We want our own standard-size RC servo for the people who build model cars and larger planes and keep wearing out or stalling the cheap ones. We mould small plastic parts and cut small gears, so most of it should suit our own lines. Two limits there: we can't grind a bore under 3 mm, and we don't trust a cut running fit with less than 0.03 mm of play. Plan on 30,000 a year.

At 8.4 V it has to give 1.77 N m at stall, turn 60° at a mean of 667°/s, and take about 46 W when stalled. It should hold 0.44 N m for as long as the user asks. Travel is 50° each way, and it has to stop itself mechanically if the control ever runs away. Most users fit a 20 mm horn, so the shaft must take that link's pull at full stall torque. Supply is anything from 4.8 to 8.4 V, air from -10 to +65 °C, in dust but not under water.

It must drop into existing models. That means a 40.5 x 20.5 mm cut-out, four grommet holes of 4.4 mm on 48.5 x 10 mm, a 25-tooth output spline of nominal 6 mm with an M3 horn screw, and the usual three-wire lead with a JR plug at 2.54 mm pitch, taking the usual servo pulse. Keep it under 32 mm deep below the mounting face and under 19 mm above it, horn screw included, and under 70 g.

The designer's answer:

**What the ratings ask of the motor**

The cut-out leaves about 17 mm for a motor across the case. I take a coreless motor, 17 mm in diameter and 17 mm long: 24,000 rpm unloaded, 18 mN m and 5.5 A at stall on 8.4 V, which is 46 W.

The ratio is squeezed from both sides. At 164:1 the output runs at 24,000 / 164.3 = 146 rpm, or 877°/s. Sixty degrees then take 0.068 s, plus an estimated 0.02 s to run up, against the 0.09 s allowed. At 200:1 the same move takes 0.10 s. At 120:1 the stall torque is 18 mN m x 120 x 0.64 = 1.4 N m, taking 0.64 as the train's worst efficiency. At 155:1 it is 1.79 N m, which passes only if the motor gets its full 8.4 V, and lead and board take about 4% of that. At 164:1 it is 1.89 N m, or 1.81 after that loss.

An iron-cored rotor with twice the inertia would take 0.04 s to run up and miss the speed. That settles the coreless type.

**Fitting 164:1 into a 20 mm case**

Three stages don't fit. With 2.67:1 at the output, the other two must give 7.8:1 each. A 78-tooth wheel of module 0.3 is 23 mm across, wider than the case. Four stages do it: 10:44, 12:48, 10:35 and 12:32.

Laid out in a row, the four centre distances add up to 37.1 mm before any wheel radius. So I fold the train: gears 1 and 3 share one pin at x = 1, gear 2 turns at x = 10, and the output stands at x = -10.

Gear 2 is a hat over a moulded tower that covers the motor pinion. A flat wheel above the tower would lift everything over it by 3.6 mm, making 20.1 mm above the mounting face. Nested, it is 16.5 mm.

The motor stands at x = 9.1, 0.9 mm in from the tower's pin. Wheel 1 then drops straight past the tower and leaves 1.1 mm of plastic beside the pin hole. With motor and pin in line, the larger wheel would leave 0.2 mm.

**Teeth and pins at stall**

The last mesh carries 1.77 N m / 8 mm = 221 N. On 3.55 mm of full face at module 0.5, with a form factor of 0.3, that is about 415 MPa in the pinion's teeth. Brass would yield, so the later gears are 16MnCr5 with case-hardened teeth. The motor pinion sees 18 mN m / 1.5 mm = 12 N, about 120 MPa on 1.1 mm of full face. C360 brass yields at about 300 MPa, so it serves there and for wheel 1. Pinions have a positive profile shift of 0.35 against undercut, and their wheels the same amount negative, so centre distances stay nominal.

At stall the centre pin's foot takes about 110 N, 5.8 mm below the last mesh, which bends the pin with 640 N mm: 815 MPa in a 2 mm pin, 1,930 MPa in a 1.5 mm one. It is a hardened 2 mm dowel, which yields above 1,500 MPa. Gear 2's meshes (101 and 28 N) bend its pin with at most 180 N mm: 550 MPa in 1.5 mm, which is enough.

We can't grind these bores, so the pinions are reamed before hardening and the bores kept free of case. Pinion 3 gets 0.03 mm of play. Pinions 1 and 2 get 0.05 mm, because pressing them into their wheels closes the bore slightly.

**Holding the horn's pull**

A 20 mm horn pulls 1.77 / 0.02 = 88 N near the top of the spline. I put a 6 x 10 x 2.5 ball bearing in the cover and a second inside the output gear, on a post of the deck. Their middles are 9.6 mm apart, so the upper one sees 88 x 14.25 / 9.6 = 131 N from the horn and about 60 N from the teeth (235 N along the flanks x 2.5 / 9.6).

Moulded seats scatter too much for a plain press fit. Eight low crush ribs, 0.06 mm tight on the diameter, hold each bearing instead.

**Reading the angle and stopping the shaft**

A magnetic sensor on the main board would sit some 22 mm from the output gear, or need a second board under the deck. A potentiometer under the deck reaches up through the hollow post and reads the output itself. Its slit acetal tongue is 0.08 mm thicker than the gear's slot, so it drives without play.

The control limits travel to 50° each way. Beyond that, a lug on the gear meets moulded stops at 90°. At stall it presses with 1.77 N m / 6.2 mm = 285 N. The struck wall is 2.2 mm thick, and I estimate 60 MPa of bending there, to be tested.

**A case in three mouldings**

A two-piece case would need a loose gear plate. With three pieces the deck is part of the middle one, and a single mould sets the motor, both pin feet, the bearing post and the potentiometer. All three are PBT-GF30. Nylon swells in damp air, and 0.2% over the 11 mm output centres is 0.02 mm, as much as I allow the moulds to stray.

Walls are 1.0 to 1.3 mm with 0.6° of draft. The draft is centred on the middle case, so the widest section is 40.2 x 20.2 mm. Lips at both seams help to keep dust out. Four 2 x 28 screws pass up through the lower two pieces, and 6.4 mm of each enters the top cover.

**Making the metal parts**

The output gear has a spline, a lug and a bearing pocket. At 30,000 a year metal injection moulding suits these, and only teeth, slot, thread and bearing seats are then cut or ground. The lug stays inside the root circle, so the hob passes it. The other gears are turned and hobbed. Wheels 1 to 3 are broached to take the turned-down teeth of their pinions, which carry the torque without keys.

**Board, lead and heat**

The board lies flat under the motor, whose tags solder straight into it. An H-bridge, a current shunt, a thermistor and a 7 A fuse suit the 5.5 A stall, as do 22 AWG wires. A soft strain relief is trapped in a notch at the lower seam. Silicone round the motor carries heat to the walls.

**Assembly and service**

Pins go into the deck first. Motor and potentiometer enter from below and are screwed down, then the board goes on. Gears 1 and 2, the lower bearing, the output gear and gear 3 go on from above, the gears greased. The top cover, with its bushes and bearing, closes them in; the bottom cover and four screws finish the case. The same screws open it again for new gears. Changing the motor means unsoldering it and breaking its silicone bond.

**Check against the brief**

Three changes called for below aren't in the model yet: the heat sink, the slipping clutch and the motor's new winding.

- Stall torque 1.77 N m: only 2% over by calculation at the estimated worst efficiency, so not shown yet. The lead, 0.15 m of 22 AWG out and back, has 0.016 ohm. I estimate two bridge transistors at 0.02 ohm, the plug's contacts at 0.02, the fuse at 0.01 and the shunt at 0.005. Those 0.071 ohm beside the motor's 1.53 take 4%, so 1.89 N m becomes 1.81. At 155:1 it would be 1.71, a miss. Up to 0.10 ohm in all can be borne; the loss and the torque are to be tested. In 65 °C air the coil has 16% more resistance, which leaves 1.57 N m: missed there. The motor needs a winding of at most 1.3 ohm at 25 °C that gives the same torque per ampere, held to 5.5 A by the control.
- Speed 667°/s: at 164:1, or 877°/s, sixty degrees take 0.068 s + 0.02 s = 0.088 s against 0.09 s. That hangs on the estimated run-up and leaves out the greased train's drag, so it is to be tested. If drag costs over 2% of the speed, the motor must run faster.
- Stall power 46 W: met at 8.4 V x 5.5 A = 46.2 W, or 44 W with the resistance of lead and board, but the coil bears it for only about a second before the control cuts back.
- Holding 0.44 N m: about 1.1 W in the coil, which I estimate at 70 °C in 25 °C air. Met there. In 65 °C air the coil would reach about 116 °C, and current is cut back from 110 °C, so it is missed at the hot end. Before release the middle case needs an aluminium heat sink against the motor, flush with the wall to pass the cut-out, to cut the coil's rise from 51 K to under 45 K; its size has to be worked out and the coil's heat tested, and it adds mass. Lifting that load without a pause is also cut back.
- Travel 50° each way: the mechanism allows it; the limit is set in the firmware, to be tested.
- Mechanical stop in a runaway: missed at full speed. The stops are sized for stall torque, and a run-in at full speed can break a stop or bend the centre pin. Before release wheel 1 must drive its pinion through a slipping clutch, set above stall torque but below what stops and pin bear; that setting has to be worked out and tested, and the clutch may cost height.
- Horn pull: the upper bearing takes about 190 N and the lower one up to 215 N, close to the 220 N or so that such a bearing stands at rest. The shaft sees about 20 MPa of bending and 70 MPa of twist, far below its steel's yield. That is at 1.77 N m. A train that passes 0.76 instead of 0.64 stalls at 18 mN m x 164.3 x 0.76, less 4%, or 2.15 N m. The bearings then take about 230 and 260 N, which may dent them, and teeth, pins and stops also bear 21% more. To be tested at that torque; the control must also cap each servo's current at what gives 1.77 N m, or the bearings must grow.
- Supply 4.8 to 8.4 V: to be tested at 4.8 V under load, where torque and speed are lower.
- Cut-out: met by the case at 40.2 x 20.2 mm. The strain relief sticks out 5.1 mm, so the lead end goes in first, tilted, and the soft relief has to give a little on the way through; to be tested.
- Hole pattern, spline, screw and plug: met, with 4.4 mm holes on 48.5 x 10 mm, 25 teeth on 5.9 mm, M3 and 2.54 mm pitch.
- Depth 28.2 mm against 32 and height 16.5 mm against 19: met.
- Mass: 60 g estimated against 70 g, without heat sink and clutch, whose mass has to be worked out.
- Dust: lips at the seams, no seal at the shaft; to be tested.
- Servo pulse: the signal wire goes to the controller on the board; to be tested, as its firmware is still to be written.
- Air from -10 to +65 °C: missed at the hot end for stall torque and holding, as above; the rest is to be tested.
- 30,000 a year: moulding and hobbing suit it; not costed.
- Shop limits: no bore under 3 mm is ground, so that one is met. Every gear has at least 0.03 mm of play on its pin as reamed, but pressing takes an estimated 0.02 of the 0.05 mm in pinions 1 and 2, so none is spare. What pressing, staking and hardening do to that play is to be tested, and the bores reamed wider if it falls short.

The weak spot that users may feel is backlash, about 0.8° at the output by estimate. Gear 3's play alone gives 0.03/8 rad at its own mesh and 0.03/7/2.67 rad through the one before, 0.3° together. I accept that so the gears can't bind.

design.py (build123d, millimetres) builds the pieces and their assembly, and ends with product, the parts list, where each made piece names the folder of its shop programs. Its other words: bodies: what moves as one, the first standing still; joins: how the copies of a body hold; joints: a tree, each at 0 in the pose drawn; couples: gears, screws, belts and cables; cables: drawn only; order: each copy with the way it comes from, and how far; show: about six seconds of the product at work; set: formed after fitting; yearly: how many are made in a year; spec: the ratings, loads, sizes and flows of such a product; drives: what moves each axis; tools: tool points with their payload. Part 1 of 2:

FILE: design.py
"""Standard-size coreless digital servo: three-piece moulded case, four spur stages, 25-tooth output spline."""

import functools
import math

from build123d import *


# ---- case
LENGTH, WIDTH, HEIGHT, CORNER_R = 40, 20, 38.8, 2  # standard servo size, for a 40.5 x 20.5 cut-out
LOWER_SEAM, UPPER_SEAM, SEAM_BREAK = 6.5, 23, 0.12
SHOULDER, STEP, STEP_IN = 34.3, 0.5, 0.4
HOUSING_TOP, HOUSING_W, HOUSING_END, HOUSING_R, BULGE_R, HOUSING_BREAK = 38.2, 16.8, 14.4, 9.2, 6, 0.4
RING_D, RING_BREAK, SHAFT_HOLE_D = 13.2, 0.45, 6.2
LABEL_X, LABEL_L, LABEL_W, LABEL_R, LABEL_T, LABEL_GAP = 8.5, 10.3, 15.1, 0.9, 0.2, 0.15
TAB_Z, TAB_T, TAB_SPAN, TAB_W, TAB_R, TAB_BLEND = 28.2, 2.5, 53.6, 18.6, 1.5, 0.2
MOUNT_X, MOUNT_Y, MOUNT_D, MOUNT_SLOT = 48.5, 10, 4.4, 2.5  # standard servo hole pattern, open for the grommets
TAB_RIB_T, TAB_RIB_H, TAB_RIB_TOE = 1.2, 2, 0.15
RELIEF, RELIEF_H, FOOT_BREAK = 4.3, 1.4, 1
DRAFT = 0.6  # the walls lean so that they leave the mould
WALL, COVER_WALL, HOUSING_WALL, FLOOR, RIB_T, INSIDE_R = 1.3, 1.2, 1.0, 1.2, 1.0, 0.35
LIP_T, LIP_H, REBATE, LIP_PLAY, LIP_END = 0.8, 0.8, 0.65, 0.05, 1  # the lips end clear of the rounds beside the screw posts
MOULD_PLAY, GEAR_ROOM, LEAD_IN = 0.1, 0.3, 0.3  # for the scatter of a moulded nest, round a gear's tips, and at the mouth of a fit
CRUSH, CRUSH_RIBS, CRUSH_RIB_W = 0.06, 8, 0.7  # low ribs, tight by this on the diameter, hold each bearing in the plastic
SCREW_X, SCREW_Y, POST_R = 17.6, 7.6, 2
SCREW_D, SCREW_L, SCREW_THREAD_L, SCREW_HOLE_D, PILOT_D, PILOT_L = 2, 28, 8, 2.2, 1.75, 10.5
DECK_Z, DECK_T = 20.5, 1.5
DECK_TOP = DECK_Z + DECK_T

# ---- axes, all upright on the long centre line; the moulds are tuned until seats and pin holes lie within 0.02
OUTPUT_X, TOWER_X = -10, 10
CENTRE_X, MOTOR_X = 1, 9.1  # the motor stands in from the tower, so that wheel 1 drops straight past it

# ---- gear train, 164.3 : 1; a gear is (module, teeth, profile shift, thinning of each tooth)
# Backlash at the output is about 0.8 degrees; the potentiometer reads the output itself.
SHIFT, PRESSURE_ANGLE, THINNING, FAST_THINNING = 0.35, 20, 0.01, 0.03
MOTOR_PINION, WHEEL_1 = (0.3, 10, SHIFT, FAST_THINNING), (0.3, 44, -SHIFT, FAST_THINNING)
PINION_1, WHEEL_2 = (0.3, 12, SHIFT, THINNING), (0.3, 48, -SHIFT, FAST_THINNING)
PINION_2, WHEEL_3 = (0.4, 10, SHIFT, THINNING), (0.4, 35, -SHIFT, THINNING)
PINION_3, OUTPUT_WHEEL = (0.5, 12, SHIFT, THINNING), (0.5, 32, -SHIFT, THINNING)
WHEEL_1_W, WHEEL_2_W, WHEEL_3_W, OUTPUT_W = 1.2, 1.6, 2, 4
PINION_1_L, PINION_2_L, PINION_3_L, MOTOR_PINION_L = 3.5, 5.1, 6.7, 2.8
STUB_1_L, STUB_2_L, STUB_3_L = WHEEL_1_W, 2.35, 2.2  # the end of each pinion, turned down, keys into its wheel
SOCKET_ANGLE, STAKE = 120, 0.15  # the countersink that leads a stub in, and how far the stub of pinion 3 is spread
HAT_D, HAT_BORE, HAT_H, HAT_ROOF = 9, 7.2, 6, 2.2  # wheel 2 stands over the tower
PRESS, LIGHT_PRESS, SLIP, RUN = 0.04, 0.02, 0.005, 0.03  # on the diameter: each pin is pressed in below and pushes into its bush above, and the gears run on it in grease
END_PLAY, BREAK = 0.1, 0.15  # at each end face of a gear
CENTRE_PIN_D, CENTRE_PIN_L, SHORT_PIN_D, SHORT_PIN_L = 2, 15, 1.5, 10
CLOSURE = 0.02  # pinions 1 and 2 are reamed this much wider, as their bores close when they are pressed into their wheels
PINION_1_BORE, PINION_2_BORE, PINION_3_BORE = CENTRE_PIN_D + RUN + CLOSURE, SHORT_PIN_D + RUN + CLOSURE, CENTRE_PIN_D + RUN
BUSH_D, BUSH_L, FLANGE_D, FLANGE_T, BUSH_BOSS_D = 3.5, 2, 4.5, 0.5, 5.5
DECK_BUSH_BORE, CENTRE_BUSH_BORE, SMALL_BUSH_BORE = CENTRE_PIN_D - LIGHT_PRESS, CENTRE_PIN_D + SLIP, SHORT_PIN_D + SLIP
TOWER_D, TOWER_LAND_D, TOWER_LAND_H, TOWER_GRIP, TOWER_PRESS, TOWER_ROOM_D, TOWER_ROOM_Z = 6.6, 3, 0.2, 2.5, 0.015, 4.4, 25.6
BUSH_FLOOR = DECK_Z + 0.8
GEAR_1_Z = BUSH_FLOOR + BUSH_L + FLANGE_T + END_PLAY
GEAR_3_Z = GEAR_1_Z + PINION_1_L + END_PLAY
GEARS_TOP = GEAR_3_Z + PINION_3_L
GEAR_2_Z = GEARS_TOP - PINION_2_L
HAT_Z = GEAR_2_Z + STUB_2_L - HAT_H
TOWER_TOP = GEAR_2_Z - END_PLAY
BUSH_ROOF = GEARS_TOP + END_PLAY + FLANGE_T + BUSH_L

# ---- output shaft
SPLINE_TEETH, SPLINE_D, SPLINE_ROOT_D, SPLINE_LAND, SPLINE_TOP, SPLINE_BREAK = 25, 5.9, 5.2, 0.12, 42.1, 0.35  # 25T servo spline, nominal 6
SPLINE_L, HORN_THREAD, HORN_PITCH, HORN_THREAD_L = 4, 3, 0.5, 6.5  # M3
BEARING_BORE, BEARING_D, BEARING_W, INNER_RING_D, OUTER_RING_BORE = 6, 10, 2.5, 7.2, 8.8  # MR106
LOWER_BEARING_Z, COLLAR_TOP, RING_RELIEF, SHAFT_FLOAT, SEAT_BOSS_D = 25.6, 35, 0.3, 0.2, 12.4
UPPER_BEARING_Z = COLLAR_TOP + SHAFT_FLOAT
JOURNAL_D, HUB_SEAT_D = BEARING_BORE - SLIP, BEARING_D + SLIP  # ground: the gear pushes into and over the bearings by hand
POST_D, COVER_SEAT_D = BEARING_BORE + CRUSH, BEARING_D - CRUSH  # over the crush ribs
HUB_D, HUB_L, COLLAR_D = 12, 1.75, 7
LUG_W, LUG_H, LUG_R = 2.2, 3, 7.1
STOP_L, STOP_T, STOP_FACE_T, STOP_Y = 4.4, 1.1, 2.2, 5.25  # hard stops at 90 degrees each way, thicker where the lug strikes
SLOT_W, SLOT_L, SLOT_DEPTH = 1.5, 4.2, 2.1  # takes the potentiometer's tongue
OUTPUT_TOP = LOWER_BEARING_Z + HUB_L + OUTPUT_W
WASHER_D, WASHER_T, HORN_SCREW_L, HORN_SCREW_TURN = 5.1, 0.6, 6, 52
TRAVEL = 50
VOLTS, STALL_AMPS, STALL_TORQUE, LASTING_TORQUE, SPEED = 8.4, 5.5, 1.77, 0.44, 667
HORN_ARM = 20

# ---- motor, potentiometer and board
MOTOR_D, MOTOR_L, MOTOR_SHAFT_D, MOTOR_SHAFT_L, MOTOR_PILOT_D, MOTOR_PILOT_L = 17, 17, 1.5, 4.8, 4.6, 1
MOTOR_CAP_L, MOTOR_FACE_T, MOTOR_TAG_D, MOTOR_TAG_Y, MOTOR_TAG_L, POCKET_H = 1.5, 2, 0.9, 5.6, 1.5, 9
MOTOR_SCREW_D, MOTOR_SCREW_L, MOTOR_SCREW_Y, MOTOR_SCREW_HEAD, MOTOR_SCREW_SINK = 1.6, 3, 5.5, 3.2, 0.3
MOTOR_KEY_D, MOTOR_KEY_L, MOTOR_KEY_X = 1.5, 0.9, 5.5  # a third hole in the motor's face takes a peg of the deck, so it fits one way only
POT_W, POT_H, POT_PILOT_D, POT_PILOT_L, POT_SHAFT_D, POT_TAG_X, POT_TAG_PITCH, POT_TAG_L = 8.5, 4.4, 4, 1, 3, -3, 2, 1.6
POT_KEY_D, POT_KEY_L, POT_KEY_AT = 1.2, 0.6, (3, 3)  # a pip on its face enters the deck, so it fits one way only
TONGUE_GRIP, TONGUE_SLIT, TONGUE_SLIT_L = 0.08, 0.5, 5  # the slit acetal tongue is this much thicker than its slot, and springs against both sides
POT_SCREW_D, POT_SCREW_Y, POT_SCREW_L, POT_BOSS_D, POT_SCREW_PILOT_D = 1.6, 6, 4, 3.5, 1.35
POT_NIP = 0.15  # the bosses stop this short, so that the screw heads clamp the potentiometer
BOARD_L, BOARD_W, BOARD_T, BOARD_NOTCH_R, BOARD_CORNER_R = 36.6, 16.6, 0.8, 2.35, 0.5
BOARD_TOP = DECK_Z - MOTOR_L
BOARD_Z = BOARD_TOP - BOARD_T
PEG_X, PEG_Y, PEG_D, PEG_L = -13.4, 6.9, 1, 1.8  # two pegs locate the board; they enter before the motor's tags
BOARD_RIBS = (PEG_X, PEG_Y - 0.7), (-2.5, 7.6)  # x of each pair of ribs, and y of their inner edges
LEAD_PAD_X, LEAD_PAD_PITCH, MOTOR_HOLE_D = -13, 2.1, 1.2
SOCKET_X, SOCKET_Y, SOCKET_W, SOCKET_L, SOCKET_H, SOCKET_PITCH = -8.1, 3, 5.4, 4.3, 1.4, 1.2  # JST ACH, three ways, under the board
SENSOR_PLUG_W, SENSOR_PLUG_T, SENSOR_WIRE_D, WIRE_NOTCH_W, WIRE_NOTCH_Y = 4.2, 1.1, 0.6, 4.2, 7
PAD_X, PAD_L, PAD_W, PAD_T, PAD_R = -14.2, 5, 8, 2, 1

# ---- lead
WIRE_D, LEAD_Z = 1.3, 5.05  # 22 AWG
LEAD_GRIP, NECK_SQUEEZE, INNER_COLLAR_T = 0.15, 0.4, 1.5  # the relief grips the lead, and the seam squeezes its neck
NECK_W, NECK_H, SNOUT_W, SNOUT_H, SNOUT_L, COLLAR_W, COLLAR_H, COLLAR_T = 5.6, 2.9, 6, 3.2, 5.1, 8.4, 4.2, 1
PLUG_L, PLUG_W, PLUG_T, PLUG_GRIP_L, PLUG_GRIP, PLUG_PITCH = 14, 7.9, 2.6, 4.5, 0.2, 2.54  # JR servo plug, for 0.64 square pins
PLUG_AT, PLUG_HEADING = (-18, 23), 150

BASE = (Align.CENTER, Align.CENTER, Align.MIN)
LEAN = math.tan(math.radians(DRAFT))
LOWER_SWELL = (UPPER_SEAM - LOWER_SEAM) / 2 * LEAN  # the draft puts the nominal size at half the middle case's height
UPPER_SWELL = -LOWER_SWELL
SCREW_PLACES = [(sx * SCREW_X, sy * SCREW_Y) for sx in (-1, 1) for sy in (-1, 1)]
PEG_PLACES = [(PEG_X, s * PEG_Y) for s in (-1, 1)]


def level(z):
    return Plane.XY.offset(z)


def polar(r, angle):
    return r * math.cos(angle), r * math.sin(angle)


def drafted(outline, height, angle=DRAFT):
    """The outline extruded up (or down) by height, its sides leaning in."""
    start = Plane((0, 0, outline.vertices()[0].Z), z_dir=(0, 0, math.copysign(1, height)))
    with BuildPart(mode=Mode.PRIVATE) as solids:
        for face in outline.faces():
            prism = Solid.extrude(face, (0, 0, height))
            add(prism.draft(prism.faces().filter_by(lambda f: f.bounding_box().size.Z > 0.01), start, angle))
    return solids.part


def edges_at(part, z):
    return part.edges().filter_by(lambda e: abs(e.bounding_box().min.Z - z) < 1e-3 and abs(e.bounding_box().max.Z - z) < 1e-3)


# ---------------------------------------------------------------- case

def plan(swell, z=0):
    """The outline of the case, grown by swell, at height z."""
    with BuildSketch(level(z)) as outline:
        RectangleRounded(LENGTH + 2 * swell, WIDTH + 2 * swell, CORNER_R + swell)
    return outline.sketch


def room(swell, z, post_r=POST_R, rim=0):
    """The outline inside the walls, clear of the four screw posts; with rim, only strips of that width along the walls."""
    with BuildSketch(level(z)) as outline:
        Rectangle(LENGTH + 2 * swell, WIDTH + 2 * swell)
        with GridLocations(2 * (SCREW_X + post_r), 2 * (SCREW_Y + post_r), 2, 2):
            RectangleRounded(4 * post_r, 4 * post_r, post_r, mode=Mode.SUBTRACT)
        if rim:
            Rectangle(LENGTH + 2 * (swell - rim), WIDTH + 2 * (swell - rim), mode=Mode.SUBTRACT)
    return outline.sketch


def hollow(swell, z, height, post_r=POST_R):
    """A drafted room from z on, with its upright corners and its far edges rounded."""
    with BuildSketch(mode=Mode.PRIVATE) as outline:
        add(room(swell, 0, post_r))
        fillet(outline.vertices().filter_by(lambda v: abs(v.X) > LENGTH / 2 + swell - 1e-3 or abs(v.Y) > WIDTH / 2 + swell - 1e-3), 2 * INSIDE_R)
    return round_floor(drafted(level(z) * outline.sketch, height), z + height)


def lips(swell, z, thickness, height):
    """Four strips along the walls, from z up (or down) by height, with a lead-in on the outer edge."""
    with BuildPart(mode=Mode.PRIVATE) as strips:
        with BuildSketch(level(z)):
            Rectangle(LENGTH + 2 * swell, WIDTH + 2 * swell)
        extrude(amount=height)
        chamfer(edges_at(strips, z + height), LEAD_IN)
        with BuildSketch(level(z)):
            Rectangle(LENGTH + 2 * (swell - thickness), WIDTH + 2 * (swell - thickness))
            with Locations(*SCREW_PLACES):
                Rectangle(2 * (POST_R + LIP_END), 2 * (POST_R + LIP_END))
        extrude(amount=height, mode=Mode.SUBTRACT)
    return strips.part


def crush_gaps(inner_d, outer_d, z):
    """The gaps between the crush ribs of a bearing seat on the output's axis."""
    with BuildSketch(level(z)) as gaps, Locations((OUTPUT_X, 0)):
        Circle(outer_d / 2)
        Circle(inner_d / 2, mode=Mode.SUBTRACT)
        with PolarLocations(outer_d / 2, CRUSH_RIBS):
            Rectangle(2, CRUSH_RIB_W, mode=Mode.SUBTRACT)
    return gaps.sketch


def peg(d, length):
    """A locating peg with a lead-in, hanging from z = 0."""
    with BuildPart(mode=Mode.PRIVATE) as pin:
        Cylinder(d / 2, length, align=(Align.CENTER, Align.CENTER, Align.MAX))
        chamfer(edges_at(pin, -length), LEAD_IN)
    return pin.part


def round_floor(solid, z):
    return solid.solid().fillet(INSIDE_R, edges_at(solid, z))


def housing_plan(inset, z):
    """The raised gear housing: round at the shaft, square with a bulge over the motor."""
    with BuildSketch(level(z)) as outline:
        with Locations((OUTPUT_X, 0)):
            Circle(HOUSING_R - inset)
            Rectangle(HOUSING_END - OUTPUT_X - inset, HOUSING_W - 2 * inset, align=(Align.MIN, Align.CENTER))
        with Locations((TOWER_X, 0)):
            Circle(BULGE_R - inset)
        fillet(outline.vertices().filter_by(lambda v: OUTPUT_X < v.X < 0), 4)
        fillet(outline.vertices().filter_by(lambda v: abs(v.X - HOUSING_END + inset) < 1e-3), 0.8)
    return outline.sketch


@functools.cache
def top_cover_skin():
    widest = UPPER_SWELL + (TAB_Z - UPPER_SEAM) * LEAN
    with BuildPart() as skin:
        add(drafted(plan(widest, TAB_Z), SHOULDER - TAB_Z))
        add(drafted(plan(widest, TAB_Z), UPPER_SEAM - TAB_Z))
        chamfer(edges_at(skin, UPPER_SEAM), SEAM_BREAK)
        chamfer(edges_at(skin, SHOULDER), SEAM_BREAK)
        extrude(plan(UPPER_SWELL - STEP_IN, SHOULDER), STEP)
        fillet(edges_at(skin, SHOULDER + STEP), 0.25)
        add(drafted(housing_plan(0, SHOULDER + STEP), HOUSING_TOP - SHOULDER - STEP))
        chamfer(edges_at(skin, HOUSING_TOP), HOUSING_BREAK)
        with Locations((OUTPUT_X, 0, HOUSING_TOP)):
            Cylinder(RING_D / 2, HEIGHT - HOUSING_TOP, align=BASE)
        chamfer(edges_at(skin, HEIGHT), RING_BREAK)
        with BuildSketch(level(HOUSING_TOP)), Locations((LABEL_X, 0)):
            RectangleRounded(LABEL_L, LABEL_W, LABEL_R)
        extrude(amount=-LABEL_T, mode=Mode.SUBTRACT)
        # mounting tabs and their ribs
        root, top = LENGTH / 2 - 0.2, TAB_Z + TAB_T
        with BuildPart():
            with BuildSketch(level(TAB_Z)):
                RectangleRounded(TAB_SPAN, TAB_W, TAB_R)
            plate = extrude(amount=TAB_T)
            fillet(edges_at(plate, top), TAB_BLEND)
            with BuildSketch(level(TAB_Z)):
                with GridLocations(MOUNT_X, MOUNT_Y, 2, 2):
                    Circle(MOUNT_D / 2)
                with GridLocations(TAB_SPAN, MOUNT_Y, 2, 2):
                    Rectangle(TAB_SPAN - MOUNT_X, MOUNT_SLOT)
            extrude(amount=TAB_T, mode=Mode.SUBTRACT)
        with BuildSketch(Plane.XZ):
            side = [(TAB_SPAN / 2, top - 2 * TAB_BLEND), (TAB_SPAN / 2, top + TAB_RIB_TOE), (root, top + TAB_RIB_H)]
            Polygon(*side, *[(-x, z) for x, z in side[::-1]], align=None)
        extrude(amount=TAB_RIB_T / 2, both=True)
    return skin.part


def make_top_cover():
    ceiling, roof = SHOULDER + STEP - HOUSING_WALL, HOUSING_TOP - COVER_WALL
    stop_z, bush_z, seat_l = OUTPUT_TOP + SHAFT_FLOAT + GEAR_ROOM, BUSH_ROOF - BUSH_L, BEARING_W + SHAFT_FLOAT
    with BuildPart() as cover:
        add(top_cover_skin())
        # the gear room
        add(hollow(UPPER_SWELL - COVER_WALL, UPPER_SEAM, ceiling - UPPER_SEAM), mode=Mode.SUBTRACT)
        add(round_floor(drafted(housing_plan(HOUSING_WALL, ceiling), roof - ceiling), roof), mode=Mode.SUBTRACT)
        with Locations((CENTRE_X, 0, ceiling)):
            Cylinder(tip_radius(WHEEL_3) + GEAR_ROOM, GEARS_TOP + END_PLAY + 0.1 - ceiling, align=BASE, mode=Mode.SUBTRACT)
        # two stops for the lug on the output gear, boxed against the side walls
        with BuildSketch(level(roof), mode=Mode.PRIVATE) as stops, Locations((OUTPUT_X + (LUG_W + STOP_L) / 2, 0)):
            Rectangle(STOP_L, WIDTH - 2.2)
            with Locations(((STOP_FACE_T - STOP_T) / 2, 0)):
                Rectangle(STOP_L - STOP_FACE_T - STOP_T, WIDTH, mode=Mode.SUBTRACT)
            Rectangle(STOP_L, 2 * (STOP_Y + STOP_T))
            Rectangle(STOP_L, 2 * STOP_Y, mode=Mode.SUBTRACT)
        add(drafted(stops.sketch, stop_z - roof) & top_cover_skin())
        # bearing seat with crush ribs; its shoulder bears on the outer ring only
        with Locations((OUTPUT_X, 0, COLLAR_TOP)):
            Cylinder(SEAT_BOSS_D / 2, roof - COLLAR_TOP, align=BASE)
            Cylinder(COVER_SEAT_D / 2, seat_l, align=BASE, mode=Mode.SUBTRACT)
            Cone(COVER_SEAT_D / 2 + LEAD_IN, COVER_SEAT_D / 2, LEAD_IN, align=BASE, mode=Mode.SUBTRACT)
            Cylinder(OUTER_RING_BORE / 2, seat_l + RING_RELIEF, align=BASE, mode=Mode.SUBTRACT)
            Cylinder(SHAFT_HOLE_D / 2, HEIGHT - COLLAR_TOP, align=BASE, mode=Mode.SUBTRACT)
        extrude(crush_gaps(COVER_SEAT_D - 0.5, BEARING_D + MOULD_PLAY, COLLAR_TOP), seat_l, mode=Mode.SUBTRACT)
        # bosses for the two pin bushes, ribbed across against the tooth forces
        with Locations((CENTRE_X, 0, bush_z), (TOWER_X, 0, bush_z)):
            Box(0.9 * RIB_T, HOUSING_W - HOUSING_WALL, roof - bush_z, align=BASE)
            Cylinder(BUSH_BOSS_D / 2, roof - bush_z, align=BASE)
            Cylinder((BUSH_D - PRESS) / 2, roof - bush_z, align=BASE, mode=Mode.SUBTRACT)
            Cone(BUSH_D / 2 + 0.2, (BUSH_D - PRESS) / 2, 0.3, align=BASE, mode=Mode.SUBTRACT)
        # pilot holes for the case screws
        with Locations(level(UPPER_SEAM)), Locations(*SCREW_PLACES):
            Cone(PILOT_D / 2, PILOT_D / 2 - PILOT_L * LEAN, PILOT_L, align=BASE, mode=Mode.SUBTRACT)
            Cone(SCREW_HOLE_D / 2, PILOT_D / 2 - 0.1, 0.6, align=BASE, mode=Mode.SUBTRACT)
    return cover.part


@functools.cache
def middle_case_skin():
    """The outside of the middle case with the gear deck on top."""
    wheel_room = tip_radius(WHEEL_1) + GEAR_ROOM
    with BuildPart() as skin:
        add(drafted(plan(LOWER_SWELL, LOWER_SEAM), UPPER_SEAM - LOWER_SEAM))
        chamfer(edges_at(skin, UPPER_SEAM) + edges_at(skin, LOWER_SEAM), SEAM_BREAK)
        # lips that locate the top cover, and the sunk deck between them
        lip = UPPER_SWELL - COVER_WALL - LIP_PLAY
        add(lips(lip, UPPER_SEAM, LIP_T, LIP_H))
        extrude(room(lip - LIP_T, DECK_TOP, POST_R + 0.1), UPPER_SEAM - DECK_TOP, mode=Mode.SUBTRACT)
        # post with crush ribs for the lower bearing, and three gussets whose tops carry its inner ring
        post_z = LOWER_BEARING_Z - DECK_TOP
        with Locations((OUTPUT_X, 0, DECK_TOP)):
            Cone(POST_D / 2 + post_z * LEAN, POST_D / 2, post_z, align=BASE)
        with Locations((OUTPUT_X, 0, LOWER_BEARING_Z)):
            Cylinder(POST_D / 2, BEARING_W - 0.1, align=BASE)
        chamfer(edges_at(skin, LOWER_BEARING_Z + BEARING_W - 0.1), LEAD_IN)
        extrude(crush_gaps(BEARING_BORE - MOULD_PLAY, POST_D + 0.5, LOWER_BEARING_Z), BEARING_W, mode=Mode.SUBTRACT)
        seat, reach = INNER_RING_D / 2, WIDTH / 2 + lip - LIP_T / 2
        for way in ((0, 1, 0), (-1, 0, 0), (0, -1, 0)):
            with BuildSketch(Plane((OUTPUT_X, 0, 0), x_dir=way, z_dir=Vector(way).cross(Vector(0, 0, 1)))):
                Polygon((2, DECK_TOP), (reach, DECK_TOP), (reach, UPPER_SEAM), (seat, LOWER_BEARING_Z), (2, LOWER_BEARING_Z), align=None)
            extrude(amount=RIB_T / 2, both=True)
        # boss for the deck bush
        with Locations((CENTRE_X, 0, DECK_TOP)):
            Cylinder(BUSH_BOSS_D / 2, BUSH_FLOOR + BUSH_L - DECK_TOP, align=BASE)
        with Locations((CENTRE_X, 0, BUSH_FLOOR)):
            Cylinder((BUSH_D - PRESS) / 2, BUSH_L, align=BASE, mode=Mode.SUBTRACT)
        with Locations((CENTRE_X, 0, BUSH_FLOOR + BUSH_L - 0.3)):
            Cone((BUSH_D - PRESS) / 2, BUSH_D / 2 + 0.2, 0.3, align=BASE, mode=Mode.SUBTRACT)
        # tower over the motor pinion, open toward wheel 1; gear 2 runs on its land, clear of the pinion's teeth
        with BuildSketch(level(DECK_TOP), mode=Mode.PRIVATE) as tower:
            with Locations((TOWER_X, 0)):
                Circle(TOWER_D / 2)
            with Locations((CENTRE_X, 0)):
                Circle(wheel_room, mode=Mode.SUBTRACT)
        add(drafted(tower.sketch, TOWER_TOP - TOWER_LAND_H - DECK_TOP))
        with Locations((TOWER_X, 0, TOWER_TOP - TOWER_LAND_H)):
            Cylinder(TOWER_LAND_D / 2, TOWER_LAND_H, align=BASE)
        with Locations((MOTOR_X, 0, DECK_TOP)):
            Cylinder(TOWER_ROOM_D / 2, TOWER_ROOM_Z - DECK_TOP, align=BASE)
        pin_hole = (SHORT_PIN_D - TOWER_PRESS) / 2
        with Locations((TOWER_X, 0, TOWER_TOP - TOWER_GRIP)):
            Cylinder(pin_hole, TOWER_GRIP, align=BASE, mode=Mode.SUBTRACT)
        with Locations((TOWER_X, 0, TOWER_TOP - LEAD_IN)):
            Cone(pin_hole, pin_hole + LEAD_IN / 2, LEAD_IN, align=BASE, mode=Mode.SUBTRACT)
        # seats for the heads of the motor screws
        with Locations(level(DECK_TOP - MOTOR_SCREW_SINK)), Locations((MOTOR_X, -MOTOR_SCREW_Y), (MOTOR_X, MOTOR_SCREW_Y)):
            Cylinder(MOTOR_SCREW_HEAD / 2 + 2 * MOULD_PLAY, MOTOR_SCREW_SINK, align=BASE, mode=Mode.SUBTRACT)
    return skin.part


def make_middle_case():
    inner, pot_z = LOWER_SWELL - WALL, DECK_Z - POT_H
    with BuildPart() as case:
        add(middle_case_skin())
        add(hollow(inner, LOWER_SEAM, DECK_Z - LOWER_SEAM), mode=Mode.SUBTRACT)
        # lips that enter the bottom cover, broken for the strain relief
        add(lips(inner + REBATE, LOWER_SEAM, REBATE, -LIP_H).solids().filter_by(lambda s: s.center().X > -SCREW_X))
        # wall of the motor pocket
        with BuildSketch(level(DECK_Z), mode=Mode.PRIVATE) as pocket:
            with Locations((MOTOR_X, 0)):
                Circle(MOTOR_D / 2 + MOULD_PLAY + RIB_T + 0.1)
            with Locations((MOTOR_X - 5, 0)):
                Rectangle(WIDTH, 2 * WIDTH, align=(Align.MIN, Align.CENTER), mode=Mode.SUBTRACT)
                Rectangle(RIB_T - 0.2, WIDTH - WALL, align=(Align.MAX, Align.CENTER))
            with Locations((MOTOR_X, 0)):
                Circle(MOTOR_D / 2 + MOULD_PLAY, mode=Mode.SUBTRACT)
        add(drafted(pocket.sketch, -POCKET_H))
        # four ribs that reach down to the board, two of them with a peg
        for x, y in BOARD_RIBS:
            for z0, z1, outer in ((DECK_Z, LOWER_SEAM, WIDTH / 2 - 0.5), (LOWER_SEAM, BOARD_TOP, WIDTH / 2 + inner - LIP_PLAY)):
                gain = (z0 - BOARD_TOP) * LEAN
                with BuildSketch(level(z0), mode=Mode.PRIVATE) as ribs, Locations((x, 0)):
                    Rectangle(RIB_T + 2 * gain, 2 * outer)
                    Rectangle(3 * RIB_T, 2 * (y - gain), mode=Mode.SUBTRACT)
                add(drafted(ribs.sketch, z1 - z0))
        with Locations(level(BOARD_TOP)), Locations(*PEG_PLACES):
            add(peg(PEG_D - MOULD_PLAY, PEG_L))
        # nest, screw bosses, pilot hole and key hole for the potentiometer
        nest, nest_z, pilot = POT_W + MOULD_PLAY, DECK_Z - 2, (POT_PILOT_D + MOULD_PLAY) / 2
        with BuildSketch(level(DECK_Z)), Locations((OUTPUT_X, -POT_SCREW_Y), (OUTPUT_X, POT_SCREW_Y)):
            Circle(POT_BOSS_D / 2)
        extrude(amount=POT_NIP - POT_H, taper=DRAFT)
        chamfer(edges_at(case, pot_z + POT_NIP), LEAD_IN)
        with Locations((OUTPUT_X, 0, nest_z)):
            Box(nest + 2 * RIB_T, 5, DECK_Z - nest_z, align=BASE)
        with BuildSketch(level(DECK_Z)), Locations((OUTPUT_X, 0)):
            Rectangle(nest, nest)
        extrude(amount=-POT_H, taper=-DRAFT, mode=Mode.SUBTRACT)
        chamfer(edges_at(case, nest_z).filter_by(Axis.Y).sort_by(Axis.X)[1:3], LEAD_IN)
        with Locations((OUTPUT_X, -POT_SCREW_Y, pot_z), (OUTPUT_X, POT_SCREW_Y, pot_z)):
            Cylinder(POT_SCREW_PILOT_D / 2, POT_H + 0.4, align=BASE, mode=Mode.SUBTRACT)
        with Locations((OUTPUT_X, 0, DECK_Z)):
            Cylinder(pilot, POT_PILOT_L + 2 * MOULD_PLAY, align=BASE, mode=Mode.SUBTRACT)
            Cone(pilot + LEAD_IN, pilot, LEAD_IN, align=BASE, mode=Mode.SUBTRACT)
            Cone(POT_SHAFT_D / 2 + 0.25, POT_SHAFT_D / 2 + 0.15, LOWER_BEARING_Z + BEARING_W - DECK_Z, align=BASE, mode=Mode.SUBTRACT)
            with Locations(POT_KEY_AT):
                Cylinder(POT_KEY_D / 2 + MOULD_PLAY, POT_KEY_L + MOULD_PLAY, align=BASE, mode=Mode.SUBTRACT)
        # motor pilot, room for its pinion, its key peg, and holes for its screws
        pilot = (MOTOR_PILOT_D + MOULD_PLAY) / 2
        with Locations((MOTOR_X, 0, DECK_Z)):
            Cylinder(TOWER_ROOM_D / 2, TOWER_ROOM_Z - DECK_Z, align=BASE, mode=Mode.SUBTRACT)
            Cylinder(pilot, MOTOR_PILOT_L + MOULD_PLAY, align=BASE, mode=Mode.SUBTRACT)
            Cone(pilot + LEAD_IN, pilot, LEAD_IN, align=BASE, mode=Mode.SUBTRACT)
        with Locations((MOTOR_X + MOTOR_KEY_X, 0, DECK_Z)):
            add(peg(MOTOR_KEY_D - MOULD_PLAY, MOTOR_KEY_L))
        with Locations((MOTOR_X, -MOTOR_SCREW_Y, DECK_Z), (MOTOR_X, MOTOR_SCREW_Y, DECK_Z)):
            Cylinder(MOTOR_SCREW_D / 2 + 0.1, DECK_T, align=BASE, mode=Mode.SUBTRACT)
        with Locations(level(LOWER_SEAM)), Locations(*SCREW_PLACES):
            Cone(SCREW_HOLE_D / 2 + 0.1, SCREW_HOLE_D / 2 - 0.07, UPPER_SEAM - LOWER_SEAM, align=BASE, mode=Mode.SUBTRACT)
    return case.part


@functools.cache
def bottom_cover_skin():
    with BuildPart() as skin:
        add(drafted(plan(LOWER_SWELL, LOWER_SEAM), -LOWER_SEAM))
        chamfer(edges_at(skin, 0), FOOT_BREAK)
        chamfer(edges_at(skin, LOWER_SEAM), SEAM_BREAK)
        # corner reliefs for the screw heads
        with BuildSketch(), GridLocations(LENGTH, WIDTH, 2, 2):
            RectangleRounded(2 * RELIEF, 2 * RELIEF, POST_R)
        extrude(amount=RELIEF_H, mode=Mode.SUBTRACT)
    return skin.part


def make_bottom_cover():
    inner = LOWER_SWELL - WALL
    with BuildPart() as cover:
        add(bottom_cover_skin())
        # the room for the board, stepped over the corner reliefs
        ledge = RELIEF_H + 1
        add(hollow(inner, LOWER_SEAM, ledge - LOWER_SEAM), mode=Mode.SUBTRACT)
        add(hollow(inner, LOWER_SEAM, FLOOR - LOWER_SEAM, POST_R + 0.9), mode=Mode.SUBTRACT)
        # rebate for the lips of the middle case
        rebates = extrude(room(inner + REBATE + LIP_PLAY, LOWER_SEAM, POST_R, 2 * REBATE), -LIP_H - MOULD_PLAY, mode=Mode.PRIVATE)
        add(rebates.solids().filter_by(lambda s: s.center().X > -SCREW_X), mode=Mode.SUBTRACT)
        with Locations((-LENGTH / 2, 0, LEAD_Z - NECK_H / 2)):
            Box(3 * WALL, NECK_W, NECK_H, align=BASE, mode=Mode.SUBTRACT)
        with Locations(*SCREW_PLACES):
            Cylinder(SCREW_HOLE_D / 2, LOWER_SEAM, align=BASE, mode=Mode.SUBTRACT)
    return cover.part


def make_label():
    with BuildPart() as label:
        with BuildSketch():
            RectangleRounded(LABEL_L - 2 * LABEL_GAP, LABEL_W - 2 * LABEL_GAP, LABEL_R - LABEL_GAP)
        extrude(amount=LABEL_T)
    return label.part


def make_pad():
    """Foam that presses the board up against the four ribs"""
    with BuildPart() as pad:
        with BuildSketch():
            RectangleRounded(PAD_L, PAD_W, PAD_R)
        extrude(amount=PAD_T)
    return pad.part


def lead_way():
    return SlotOverall(3 * WIRE_D - LEAD_GRIP, WIRE_D - LEAD_GRIP)


def make_strain_relief():
    """Its origin lies on the outside of the end wall; the lead runs along x."""
    way = Plane.YZ * lead_way()
    with BuildPart() as relief:
        with BuildSketch(Plane.YZ):
            RectangleRounded(COLLAR_W, COLLAR_H, 0.6)
        extrude(amount=-COLLAR_T)
        with BuildSketch(Plane.YZ):
            RectangleRounded(SNOUT_W, SNOUT_H, 0.6)
        extrude(amount=-SNOUT_L, taper=1)
        with BuildSketch(Plane.YZ):  # neck and inner collar
            Rectangle(NECK_W, NECK_H + NECK_SQUEEZE)
        extrude(amount=WALL + 0.05)
        with BuildSketch(Plane.YZ.offset(WALL + 0.05)):
            Rectangle(COLLAR_W - 0.8, NECK_H)
        extrude(amount=INNER_COLLAR_T)
        extrude(way, SNOUT_L, both=True, mode=Mode.SUBTRACT)
    return relief.part


# ---------------------------------------------------------------- gears

def pitch_radius(gear):
    return gear[0] * gear[1] / 2


def tip_radius(gear):
    return pitch_radius(gear) + gear[0] * (1 + gear[2])


def root_radius(gear):
    return tip_radius(gear) - 2.25 * gear[0]


def half_tooth(gear, r):
    """Half the angle that an involute tooth takes at radius r."""
    module, count, shift, thinning = gear
    angle = math.radians(PRESSURE_ANGLE)
    at = math.acos(min(pitch_radius(gear) * math.cos(angle) / r, 1))
    return (math.pi / 2 + 2 * shift * math.tan(angle) - thinning / module) / count + math.tan(angle) - angle - math.tan(at) + at


def teeth(gear, z, less=0):
    """The outline of a spur gear at height z, with a tooth on +x; each tooth thinner by less."""
    root, tip, step = root_radius(gear), tip_radius(gear), 2 * math.pi / gear[1]
    start = max(root, pitch_radius(gear) * math.cos(math.radians(PRESSURE_ANGLE)))
    flank = lambda k, side, r: polar(r, k * step + side * (half_tooth(gear, r) - less / 2 / r))
    with BuildSketch(level(z)) as outline:
        with BuildLine():
            for k in range(gear[1]):
                for side in (-1, 1):
                    ThreePointArc(*[flank(k, side, r) for r in (start, (start + tip) / 2, tip)])
                    if start > root:
                        Line(flank(k, side, root), flank(k, side, start))
                ThreePointArc(flank(k, -1, tip), polar(tip, k * step), flank(k, 1, tip))
                ThreePointArc(flank(k, 1, root), polar(root, (k + 0.5) * step), flank(k + 1, -1, root))
        make_face()
    return outline.sketch


def stub_radius(pinion):
    """A pinion's teeth are turned down this far where they key into its wheel."""
    return round(tip_radius(pinion) - 0.9 * pinion[0], 2)


def socket_bore(pinion):
    """The socket's diameter over the tips of its teeth."""
    return round(2 * root_radius(pinion) + 0.25 * pinion[0], 1)


def socket(pinion, z):
    """The broached hole that takes a pinion's stub. The soft ones are tight on tips and flanks; that of the hardened wheel 3 is size for size, and the soft stub is staked until it fills it."""
    tips, flanks = (0, 0) if pinion == PINION_3 else (PRESS, LIGHT_PRESS)
    with BuildSketch(level(z)) as hole:
        add(teeth(pinion, 0, flanks))
        Circle(stub_radius(pinion) - tips / 2, mode=Mode.INTERSECT)
        Circle(socket_bore(pinion) / 2)
    return hole.sketch


def socket_mouth(pinion):
    """The diameter of the countersink that leads the stub in."""
    return round(2 * stub_radius(pinion) + LEAD_IN, 1)


def countersink(pinion, z):
    r = socket_mouth(pinion) / 2
    return Pos(0, 0, z) * Cone(0, r, r / math.tan(math.radians(SOCKET_ANGLE / 2)), align=(Align.CENTER, Align.CENTER, Align.MAX), mode=Mode.PRIVATE)


def pinion_profile(pinion, length, stub_l):
    """(radius, z) along a pinion's blank, from the stub's end."""
    stub, tip = stub_radius(pinion), tip_radius(pinion)
    return [(stub - BREAK, 0), (stub, BREAK), (stub, stub_l), (tip, stub_l), (tip, length - LEAD_IN), (tip - LEAD_IN, length)]


def toothed(pinion, profile, bore_d):
    """A pinion with that outer profile; its bore has a lead-in at each end."""
    bore, length = bore_d / 2, profile[-1][1]
    with BuildPart() as part:
        with BuildSketch(Plane.XZ):
            Polygon((bore, LEAD_IN), (bore + LEAD_IN, 0), *profile, (bore + LEAD_IN, length), (bore, length - LEAD_IN), align=None)
        revolve(axis=Axis.Z)
        extrude(teeth(pinion, 0), length, mode=Mode.INTERSECT)
    return part.part


def make_pinion_1():
    return toothed(PINION_1, pinion_profile(PINION_1, PINION_1_L, STUB_1_L), PINION_1_BORE)


def make_pinion_2():
    return toothed(PINION_2, pinion_profile(PINION_2, PINION_2_L, STUB_2_L), PINION_2_BORE)


def make_pinion_3():
    """As staked: a ring punch has grooved the end of the stub and spread its teeth over wheel 3."""
    stub, root, proud = stub_radius(PINION_3), root_radius(PINION_3), STUB_3_L - WHEEL_3_W
    head = [(root + 0.05, 0), (root + 0.25, STAKE), (root + 0.45, 0), (stub + STAKE / 2, 0), (stub + STAKE, proud), (stub, proud)]
    return toothed(PINION_3, head + pinion_profile(PINION_3, PINION_3_L, STUB_3_L)[2:], PINION_3_BORE)


def flat_wheel(gear, width, pinion):
    with BuildPart() as wheel:
        extrude(teeth(gear, 0), width)
        extrude(socket(pinion, 0), width, mode=Mode.SUBTRACT)
        add(countersink(pinion, width), mode=Mode.SUBTRACT)
    return wheel.part


def make_wheel_1():
    return flat_wheel(WHEEL_1, WHEEL_1_W, PINION_1)


def make_wheel_2():
    """Hat-shaped, to stand over the tower."""
    with BuildPart() as wheel:
        Cylinder(HAT_D / 2, HAT_H, align=BASE)
        chamfer(edges_at(wheel, HAT_H), 2 * BREAK)
        extrude(teeth(WHEEL_2, 0), WHEEL_2_W)
        Cylinder(HAT_BORE / 2, HAT_H - HAT_ROOF, align=BASE, mode=Mode.SUBTRACT)
        extrude(socket(PINION_2, 0), HAT_H, mode=Mode.SUBTRACT)
        add(countersink(PINION_2, HAT_H), mode=Mode.SUBTRACT)
    return wheel.part


def make_wheel_3():
    return flat_wheel(WHEEL_3, WHEEL_3_W, PINION_3)


def make_motor_pinion():
    bore = (MOTOR_SHAFT_D - LIGHT_PRESS) / 2
    with BuildPart() as pinion:
        Cylinder(tip_radius(MOTOR_PINION), MOTOR_PINION_L, align=BASE)
        chamfer(edges_at(pinion, MOTOR_PINION_L), LEAD_IN)
        extrude(teeth(MOTOR_PINION, 0), MOTOR_PINION_L, mode=Mode.INTERSECT)
        Cylinder(bore, MOTOR_PINION_L, align=BASE, mode=Mode.SUBTRACT)
        Cone(bore + LEAD_IN, bore, LEAD_IN, align=BASE, mode=Mode.SUBTRACT)
    return pinion.part


def spline_outline(z):
    step, land = 2 * math.pi / SPLINE_TEETH, SPLINE_LAND / SPLINE_D
    tooth = [(SPLINE_ROOT_D / 2, land - step / 2), (SPLINE_D / 2, -land), (SPLINE_D / 2, land), (SPLINE_ROOT_D / 2, step / 2 - land)]
    with BuildSketch(level(z)) as outline:
        Polygon(*[polar(r, k * step + a) for k in range(SPLINE_TEETH) for r, a in tooth], align=None)
    return outline.sketch

def make_output_gear():
    """Gear, shaft, spline and stop lug in one; z = 0 is the face of its hub."""
    face, seat, top = OUTPUT_TOP - LOWER_BEARING_Z, COLLAR_TOP - LOWER_BEARING_Z, SPLINE_TOP - LOWER_BEARING_Z
    journal, slot_z = JOURNAL_D / 2, BEARING_W + RING_RELIEF
    with BuildPart() as gear:
        extrude(spline_outline(top - SPLINE_L), SPLINE_L)
        with Locations((0, 0, top)):
            Cone(SPLINE_D / 2 - SPLINE_BREAK + SPLINE_L, SPLINE_D / 2 - SPLINE_BREAK, SPLINE_L, align=(Align.CENTER, Align.CENTER, Align.MAX), mode=Mode.INTERSECT)
        # hub, collar and bearing journal
        with BuildSketch(Plane.XZ):
            Polygon((0, 0), (HUB_D / 2, 0), (HUB_D / 2, face), (COLLAR_D / 2 + (seat - face) * LEAN, face), (COLLAR_D / 2, seat), (journal, seat),
                    (journal, top - SPLINE_L - 0.3), (SPLINE_D / 2 + 0.01, top - SPLINE_L), (0, top - SPLINE_L), align=None)
        revolve(axis=Axis.Z)
        extrude(teeth(OUTPUT_WHEEL, HUB_L), OUTPUT_W)
        with Locations((0, 0, face)):
            Box(LUG_R, LUG_W, LUG_H, align=(Align.MAX, Align.CENTER, Align.MIN))
        # seat of the lower bearing, relieved for its inner ring, and the slot for the potentiometer
        Cylinder(HUB_SEAT_D / 2, BEARING_W, align=BASE, mode=Mode.SUBTRACT)
        Cone(HUB_SEAT_D / 2 + LEAD_IN, HUB_SEAT_D / 2, LEAD_IN, align=BASE, mode=Mode.SUBTRACT)
        Cylinder(OUTER_RING_BORE / 2, slot_z, align=BASE, mode=Mode.SUBTRACT)
        with BuildSketch(level(slot_z)):
            SlotOverall(SLOT_L, SLOT_W)
        extrude(amount=SLOT_DEPTH, mode=Mode.SUBTRACT)
        with Locations((0, 0, top)):
            Hole(HORN_THREAD / 2, HORN_THREAD_L)
            Hole((HORN_THREAD - HORN_PITCH) / 2, top - slot_z - SLOT_DEPTH)
    return gear.part


def bush_profile():
    """(radius, z) along a bush, from the end that goes in first."""
    return [(BUSH_D / 2 - BREAK, 0), (BUSH_D / 2, 2 * BREAK), (BUSH_D / 2, BUSH_L), (FLANGE_D / 2, BUSH_L), (FLANGE_D / 2, BUSH_L + FLANGE_T)]


def bush(bore_d):
    """Its shank is knurled to hold in the plastic, and drawn plain"""
    bore, top = bore_d / 2, BUSH_L + FLANGE_T
    with BuildPart() as part:
        with BuildSketch(Plane.XZ):
            Polygon((bore, 0), *bush_profile(), (bore + LEAD_IN, top), (bore, top - LEAD_IN), align=None)
        revolve(axis=Axis.Z)
    return part.part


def make_deck_bush():
    return bush(DECK_BUSH_BORE)


def make_centre_bush():
    return bush(CENTRE_BUSH_BORE)


def make_small_bush():
    return bush(SMALL_BUSH_BORE)


# ---------------------------------------------------------------- bought parts

def dowel(d, length):
    with BuildPart() as pin:
        Cylinder(d / 2, length, align=BASE)
        chamfer(pin.edges().filter_by(GeomType.CIRCLE), 0.1 * d)
    return pin.part


def pan_screw(d, length, head_d, head_h, flange_d=0):
    """Cross-recessed pan head; the origin lies under the head and the shank points down."""
    span, deep = 0.72 * head_d, 0.8 * head_h
    with BuildPart() as screw:
        with BuildSketch(Plane.XZ) as half:
            with BuildLine():
                Polyline((0, head_h), (0, -length), (0.38 * d, -length), (d / 2, 0.12 * d - length), (d / 2, 0), (head_d / 2, 0), (head_d / 2, 0.8 * head_h))
                TangentArc((0, head_h), (head_d / 2, 0.8 * head_h), tangent=(1, 0))
            make_face()
            rim = half.vertices().group_by(Axis.X)[-1].sort_by(Axis.Y)
            fillet(rim[-1], 0.45 * head_h)
            fillet(half.vertices().group_by(Axis.X)[-1].sort_by(Axis.Y)[0], 0.18 * head_h)
        revolve(axis=Axis.Z)
        if flange_d:
            Cylinder(flange_d / 2, 0.4, align=BASE)
        for plane in (Plane.XZ, Plane.YZ):
            with BuildSketch(plane):
                Polygon((-span / 2, head_h), (-span / 6, head_h - deep), (span / 6, head_h - deep), (span / 2, head_h), align=None)
            extrude(amount=0.09 * head_d, both=True, mode=Mode.SUBTRACT)
        with BuildSketch(level(head_h)):
            Rectangle(0.56 * span, 0.56 * span, rotation=45)
        extrude(amount=-deep, taper=15, mode=Mode.SUBTRACT)
    return screw.part


def make_lock_washer():
    with BuildPart() as washer:
        Cylinder(WASHER_D / 2, WASHER_T, align=BASE)
        fillet(washer.edges().filter_by(GeomType.CIRCLE), 0.2)
        Cylinder(HORN_THREAD / 2 + 0.05, WASHER_T, align=BASE, mode=Mode.SUBTRACT)
        Box(WASHER_D, 0.3, WASHER_T, align=(Align.MAX, Align.CENTER, Align.MIN), mode=Mode.SUBTRACT)
    return washer.part


def make_inner_ring():
    with BuildPart() as ring:
        Cylinder(INNER_RING_D / 2, BEARING_W, align=BASE)
        with Locations((0, 0, BEARING_W / 2)):
            Cylinder(OUTER_RING_BORE / 2 - 0.03, BEARING_W / 2)
        Cylinder(BEARING_BORE / 2, BEARING_W, align=BASE, mode=Mode.SUBTRACT)
    return ring.part


def make_outer_ring():
    with BuildPart() as ring:
        Cylinder(BEARING_D / 2, BEARING_W, align=BASE)
        chamfer(ring.edges().filter_by(GeomType.CIRCLE), 0.1)
        Cylinder(OUTER_RING_BORE / 2, BEARING_W, align=BASE, mode=Mode.SUBTRACT)
    return ring.part


def make_motor_can():
    """Steel can with the tube that carries the magnet and both shaft bearings; its face lies on z = 0."""
    r, bore, pilot, back = MOTOR_D / 2, MOTOR_SHAFT_D / 2 + 0.02, MOTOR_PILOT_D / 2, MOTOR_CAP_L - MOTOR_L
    with BuildPart() as can:
        with BuildSketch(Plane.XZ):
            Polygon((bore, MOTOR_PILOT_L), (bore, -12), (2, -12), (2, -MOTOR_FACE_T), (r - 0.8, -MOTOR_FACE_T), (r - 0.8, back), (r, back),
                    (r, -0.4), (r - 0.4, 0), (pilot, 0), (pilot, MOTOR_PILOT_L), align=None)
        revolve(axis=Axis.Z)
        with Locations((0, -MOTOR_SCREW_Y), (0, MOTOR_SCREW_Y)):
            Hole(MOTOR_SCREW_D / 2, MOTOR_FACE_T)
        with Locations((MOTOR_KEY_X, 0)):
            Hole(MOTOR_KEY_D / 2, MOTOR_KEY_L + 0.3)
    return can.part


def make_motor_magnet():
    with BuildPart() as magnet:
        with Locations((0, 0, -12)):
            Cylinder(6.5, 9, align=BASE)
            Cylinder(2, 9, align=BASE, mode=Mode.SUBTRACT)
    return magnet.part


def make_motor_cap():
    """Brush cap with the two solder tags."""
    with BuildPart() as cap:
        with Locations((0, 0, -MOTOR_L)):
            Cylinder(MOTOR_D / 2, MOTOR_CAP_L, align=BASE)
        with Locations((0, 0, 0.6 - MOTOR_L)):
            Cylinder(3, MOTOR_CAP_L, align=BASE, mode=Mode.SUBTRACT)
        with Locations((0, -MOTOR_TAG_Y, -MOTOR_L), (0, MOTOR_TAG_Y, -MOTOR_L)):
            Cylinder(MOTOR_TAG_D / 2, MOTOR_TAG_L, align=(Align.CENTER, Align.CENTER, Align.MAX))
    return cap.part


def make_motor_rotor():
    """Shaft, commutator hub and the bell-shaped coil."""
    shaft = MOTOR_SHAFT_D / 2
    with BuildPart() as rotor:
        with BuildSketch(Plane.XZ):
            Polygon((0, MOTOR_SHAFT_L), (0, -16.2), (1.3, -16.2), (1.3, -14), (7.45, -14), (7.45, -2.6), (6.75, -2.6), (6.75, -12.6),
                    (shaft, -12.6), (shaft, MOTOR_SHAFT_L - BREAK), (shaft - BREAK, MOTOR_SHAFT_L), align=None)
        revolve(axis=Axis.Z)
    return rotor.part


def make_pot_body():
    """Its upper face lies on z = 0."""
    with BuildPart() as body:
        with BuildSketch():
            RectangleRounded(POT_W, POT_W, 0.6)
        extrude(amount=-POT_H)
        Cylinder(POT_PILOT_D / 2, POT_PILOT_L, align=BASE)
        with Locations(POT_KEY_AT):
            Cylinder(POT_KEY_D / 2, POT_KEY_L, align=BASE)
        chamfer(edges_at(body, POT_KEY_L), BREAK)
        with Locations((0, 0, -2)):
            Cylinder(POT_SHAFT_D / 2 + 0.02, 2 + POT_PILOT_L, align=BASE, mode=Mode.SUBTRACT)
        with Locations((POT_TAG_X, 0, -POT_H - POT_TAG_L)), GridLocations(0, POT_TAG_PITCH, 1, 3):
            Box(0.3, 0.8, POT_TAG_L, align=BASE)
    return body.part


def make_pot_shaft():
    """Each leaf of the tongue presses on the slot with about 2 N: that drives 5 N mm without play, and gives to an offset of the shaft."""
    tongue_z, tongue_l = LOWER_BEARING_Z + BEARING_W - DECK_Z, RING_RELIEF + SLOT_DEPTH - 0.3
    half, top = (SLOT_W + TONGUE_GRIP) / 2, tongue_z + tongue_l
    with BuildPart() as shaft:
        with Locations((0, 0, -2)):
            Cylinder(POT_SHAFT_D / 2, 2 + top, align=BASE)
        with BuildSketch(Plane.YZ), Locations((0, tongue_z)):
            Rectangle(2 * POT_SHAFT_D, tongue_l, align=(Align.CENTER, Align.MIN))
            Polygon((-half, 0), (half, 0), (half, tongue_l - 2 * LEAD_IN), (half - LEAD_IN, tongue_l), (LEAD_IN - half, tongue_l), (-half, tongue_l - 2 * LEAD_IN),
                    align=None, mode=Mode.SUBTRACT)
        extrude(amount=POT_SHAFT_D, both=True, mode=Mode.SUBTRACT)
        with Locations((0, 0, top - TONGUE_SLIT_L)):
            Box(2 * POT_SHAFT_D, TONGUE_SLIT, TONGUE_SLIT_L, align=BASE, mode=Mode.SUBTRACT)
    return shaft.part


def sensor_plug_outline(play, z):
    """The plug seen from above: the wires leave at -y, and an ear on each side keys it."""
    with BuildSketch(level(z)) as outline:
        with Locations((0, -SOCKET_L / 2)):
            Rectangle(SENSOR_PLUG_W + 2 * play, SOCKET_L - 0.6 + play, align=(Align.CENTER, Align.MIN))
        with Locations((0, 0.5)):
            Rectangle(SENSOR_PLUG_W + 0.6 + 2 * play, 1 + 2 * play)
    return outline.sketch


def make_sensor_socket():
    """An open tray, which the plug is pushed into from above; its solder face lies on z = 0."""
    with BuildPart() as tray:
        Box(SOCKET_W, SOCKET_L, SOCKET_H, align=BASE)
        extrude(sensor_plug_outline(-PRESS / 2, SOCKET_H), -SENSOR_PLUG_T, mode=Mode.SUBTRACT)
    return tray.part


def make_sensor_plug():
    with BuildPart() as plug:
        extrude(sensor_plug_outline(0, SOCKET_H), -SENSOR_PLUG_T)
        with BuildSketch(Plane.XZ.offset(SOCKET_L / 2)), Locations((0, SOCKET_H - SENSOR_PLUG_T / 2)), GridLocations(SOCKET_PITCH, 0, 3, 1):
            Rectangle(SENSOR_WIRE_D + 0.1, SENSOR_WIRE_D + 0.1)
        extrude(amount=-1, mode=Mode.SUBTRACT)
    return plug.part


def make_plug():
    """It stands on its edge; the wires enter at x = 0 and the receiver's pins at the far end."""
    with BuildPart() as plug:
        Box(PLUG_L, PLUG_T, PLUG_W, align=(Align.MIN, Align.CENTER, Align.CENTER))
        chamfer(plug.edges().filter_by(Axis.X).group_by(Axis.Y)[-1], 0.6)  # the bevels that key it
        Box(PLUG_GRIP_L, PLUG_T + 2 * PLUG_GRIP, PLUG_W + 2 * PLUG_GRIP, align=(Align.MIN, Align.CENTER, Align.CENTER))
        with BuildSketch(Plane.YZ), GridLocations(0, PLUG_PITCH, 1, 3):
            Rectangle(1.7, 1.7)
        extrude(amount=PLUG_L - 1, mode=Mode.SUBTRACT)
        with BuildSketch(Plane.YZ.offset(PLUG_L)), GridLocations(0, PLUG_PITCH, 1, 3):
            Rectangle(1.6, 1.6)
        extrude(amount=-1, taper=20, mode=Mode.SUBTRACT)
        with BuildSketch(Plane.XZ.offset(PLUG_T / 2 + PLUG_GRIP)), Locations((PLUG_GRIP_L / 2, 0)), GridLocations(0, PLUG_PITCH, 1, 2):
            Rectangle(2, 0.4)
        extrude(amount=-0.4, mode=Mode.SUBTRACT)
    return plug.part


def make_contact():
    """Crimp socket for a 0.64 square pin."""
    with BuildPart() as contact:
        with BuildSketch(Plane.YZ.offset(2)):
            Rectangle(1.7, 1.7)
        extrude(amount=PLUG_L - 3)
        with BuildSketch(Plane.YZ.offset(PLUG_L - 1)):
            Rectangle(0.64, 0.64)
        extrude(amount=-6, mode=Mode.SUBTRACT)
    return contact.part


# ---------------------------------------------------------------- board

MOTOR_HOLES = [(MOTOR_X, s * MOTOR_TAG_Y) for s in (-1, 1)]


def board_outline():
    with BuildSketch() as outline:
        Rectangle(BOARD_L, BOARD_W)
        with GridLocations(2 * (SCREW_X + BOARD_NOTCH_R), 2 * (SCREW_Y + BOARD_NOTCH_R), 2, 2):
            RectangleRounded(4 * BOARD_NOTCH_R, 4 * BOARD_NOTCH_R, BOARD_NOTCH_R, mode=Mode.SUBTRACT)
        with Locations((SOCKET_X, WIRE_NOTCH_Y)):  # the potentiometer's lead passes the edge here
            RectangleRounded(WIRE_NOTCH_W, BOARD_W, BOARD_CORNER_R, align=(Align.CENTER, Align.MIN), mode=Mode.SUBTRACT)
        fillet(outline.vertices().filter_by(lambda v: abs(v.X) > BOARD_L / 2 - 1e-3 or abs(v.Y) > BOARD_W / 2 - 1e-3), BOARD_CORNER_R)
    return outline.sketch


def make_board():
    with BuildPart() as board:
        extrude(board_outline(), BOARD_T)
        with Locations(*MOTOR_HOLES):
            Hole(MOTOR_HOLE_D / 2)
        with Locations(*PEG_PLACES):
            Hole(PEG_D / 2)
    return board.part


# ---------------------------------------------------------------- places

def meshing(driver, turn, driven, toward):
    """The turn at which a gear lying in direction toward from the driver puts a gap against the driver's tooth."""
    return toward + 180 + 180 / driven[1] - (turn - toward) * driver[1] / driven[1]


def upright(x, z, turn=0, y=0):
    return Location((x, y, z), (0, 0, turn))


def hanging(x, z, turn=0, y=0):
    return upright(x, z, turn, y) * Rot(180, 0, 0)


TURN_3 = meshing(OUTPUT_WHEEL, 0, PINION_3, 0)
TURN_2 = meshing(WHEEL_3, TURN_3, PINION_2, 0)
TURN_1 = meshing(WHEEL_2, TURN_2, PINION_1, 180)
TURN_MOTOR = meshing(WHEEL_1, TURN_1, MOTOR_PINION, 0)
PLUG_Z = PLUG_W / 2 + PLUG_GRIP
PLUG_PLACE = upright(PLUG_AT[0], PLUG_Z, PLUG_HEADING, PLUG_AT[1])


def lead_wire(k, finish):
    """Wire k (-1 signal, 0 plus, 1 minus): from its pad, through the strain relief, round a loop behind the case, into the plug."""
    heading = lambda angle: [*polar(1, math.radians(angle)), 0]
    way = [([LEAD_PAD_X, k * LEAD_PAD_PITCH, BOARD_TOP + WIRE_D / 2], heading(180)),
           ([-LENGTH / 2 + WALL, k * WIRE_D, LEAD_Z], heading(180)),
           ([-LENGTH / 2 - SNOUT_L + 1, k * WIRE_D, LEAD_Z], heading(180))]
    for x, y, angle, twist in ((-31.5, 6, 122, 45), (-39, 17, 128, 90), (-49, 34, 105, 90), (-40, 47, 0, 90), (-14, 39, -35, 90), (-1, 24, -80, 90), (-8, 17.5, 175, 90)):
        across, up = polar(k * WIRE_D, math.radians(twist))
        aside = polar(across, math.radians(angle - 90))
        way.append(([x + aside[0], y + aside[1], (PLUG_Z if twist < 90 or y < 20 else 1.5 * WIRE_D + 0.1) + up], heading(angle)))
    way.append((list((PLUG_PLACE * Pos(2, 0, k * PLUG_PITCH)).position), heading(PLUG_HEADING)))
    return {"d": WIRE_D, "finish": finish, "through": [["case", at, along] for at, along in way]}
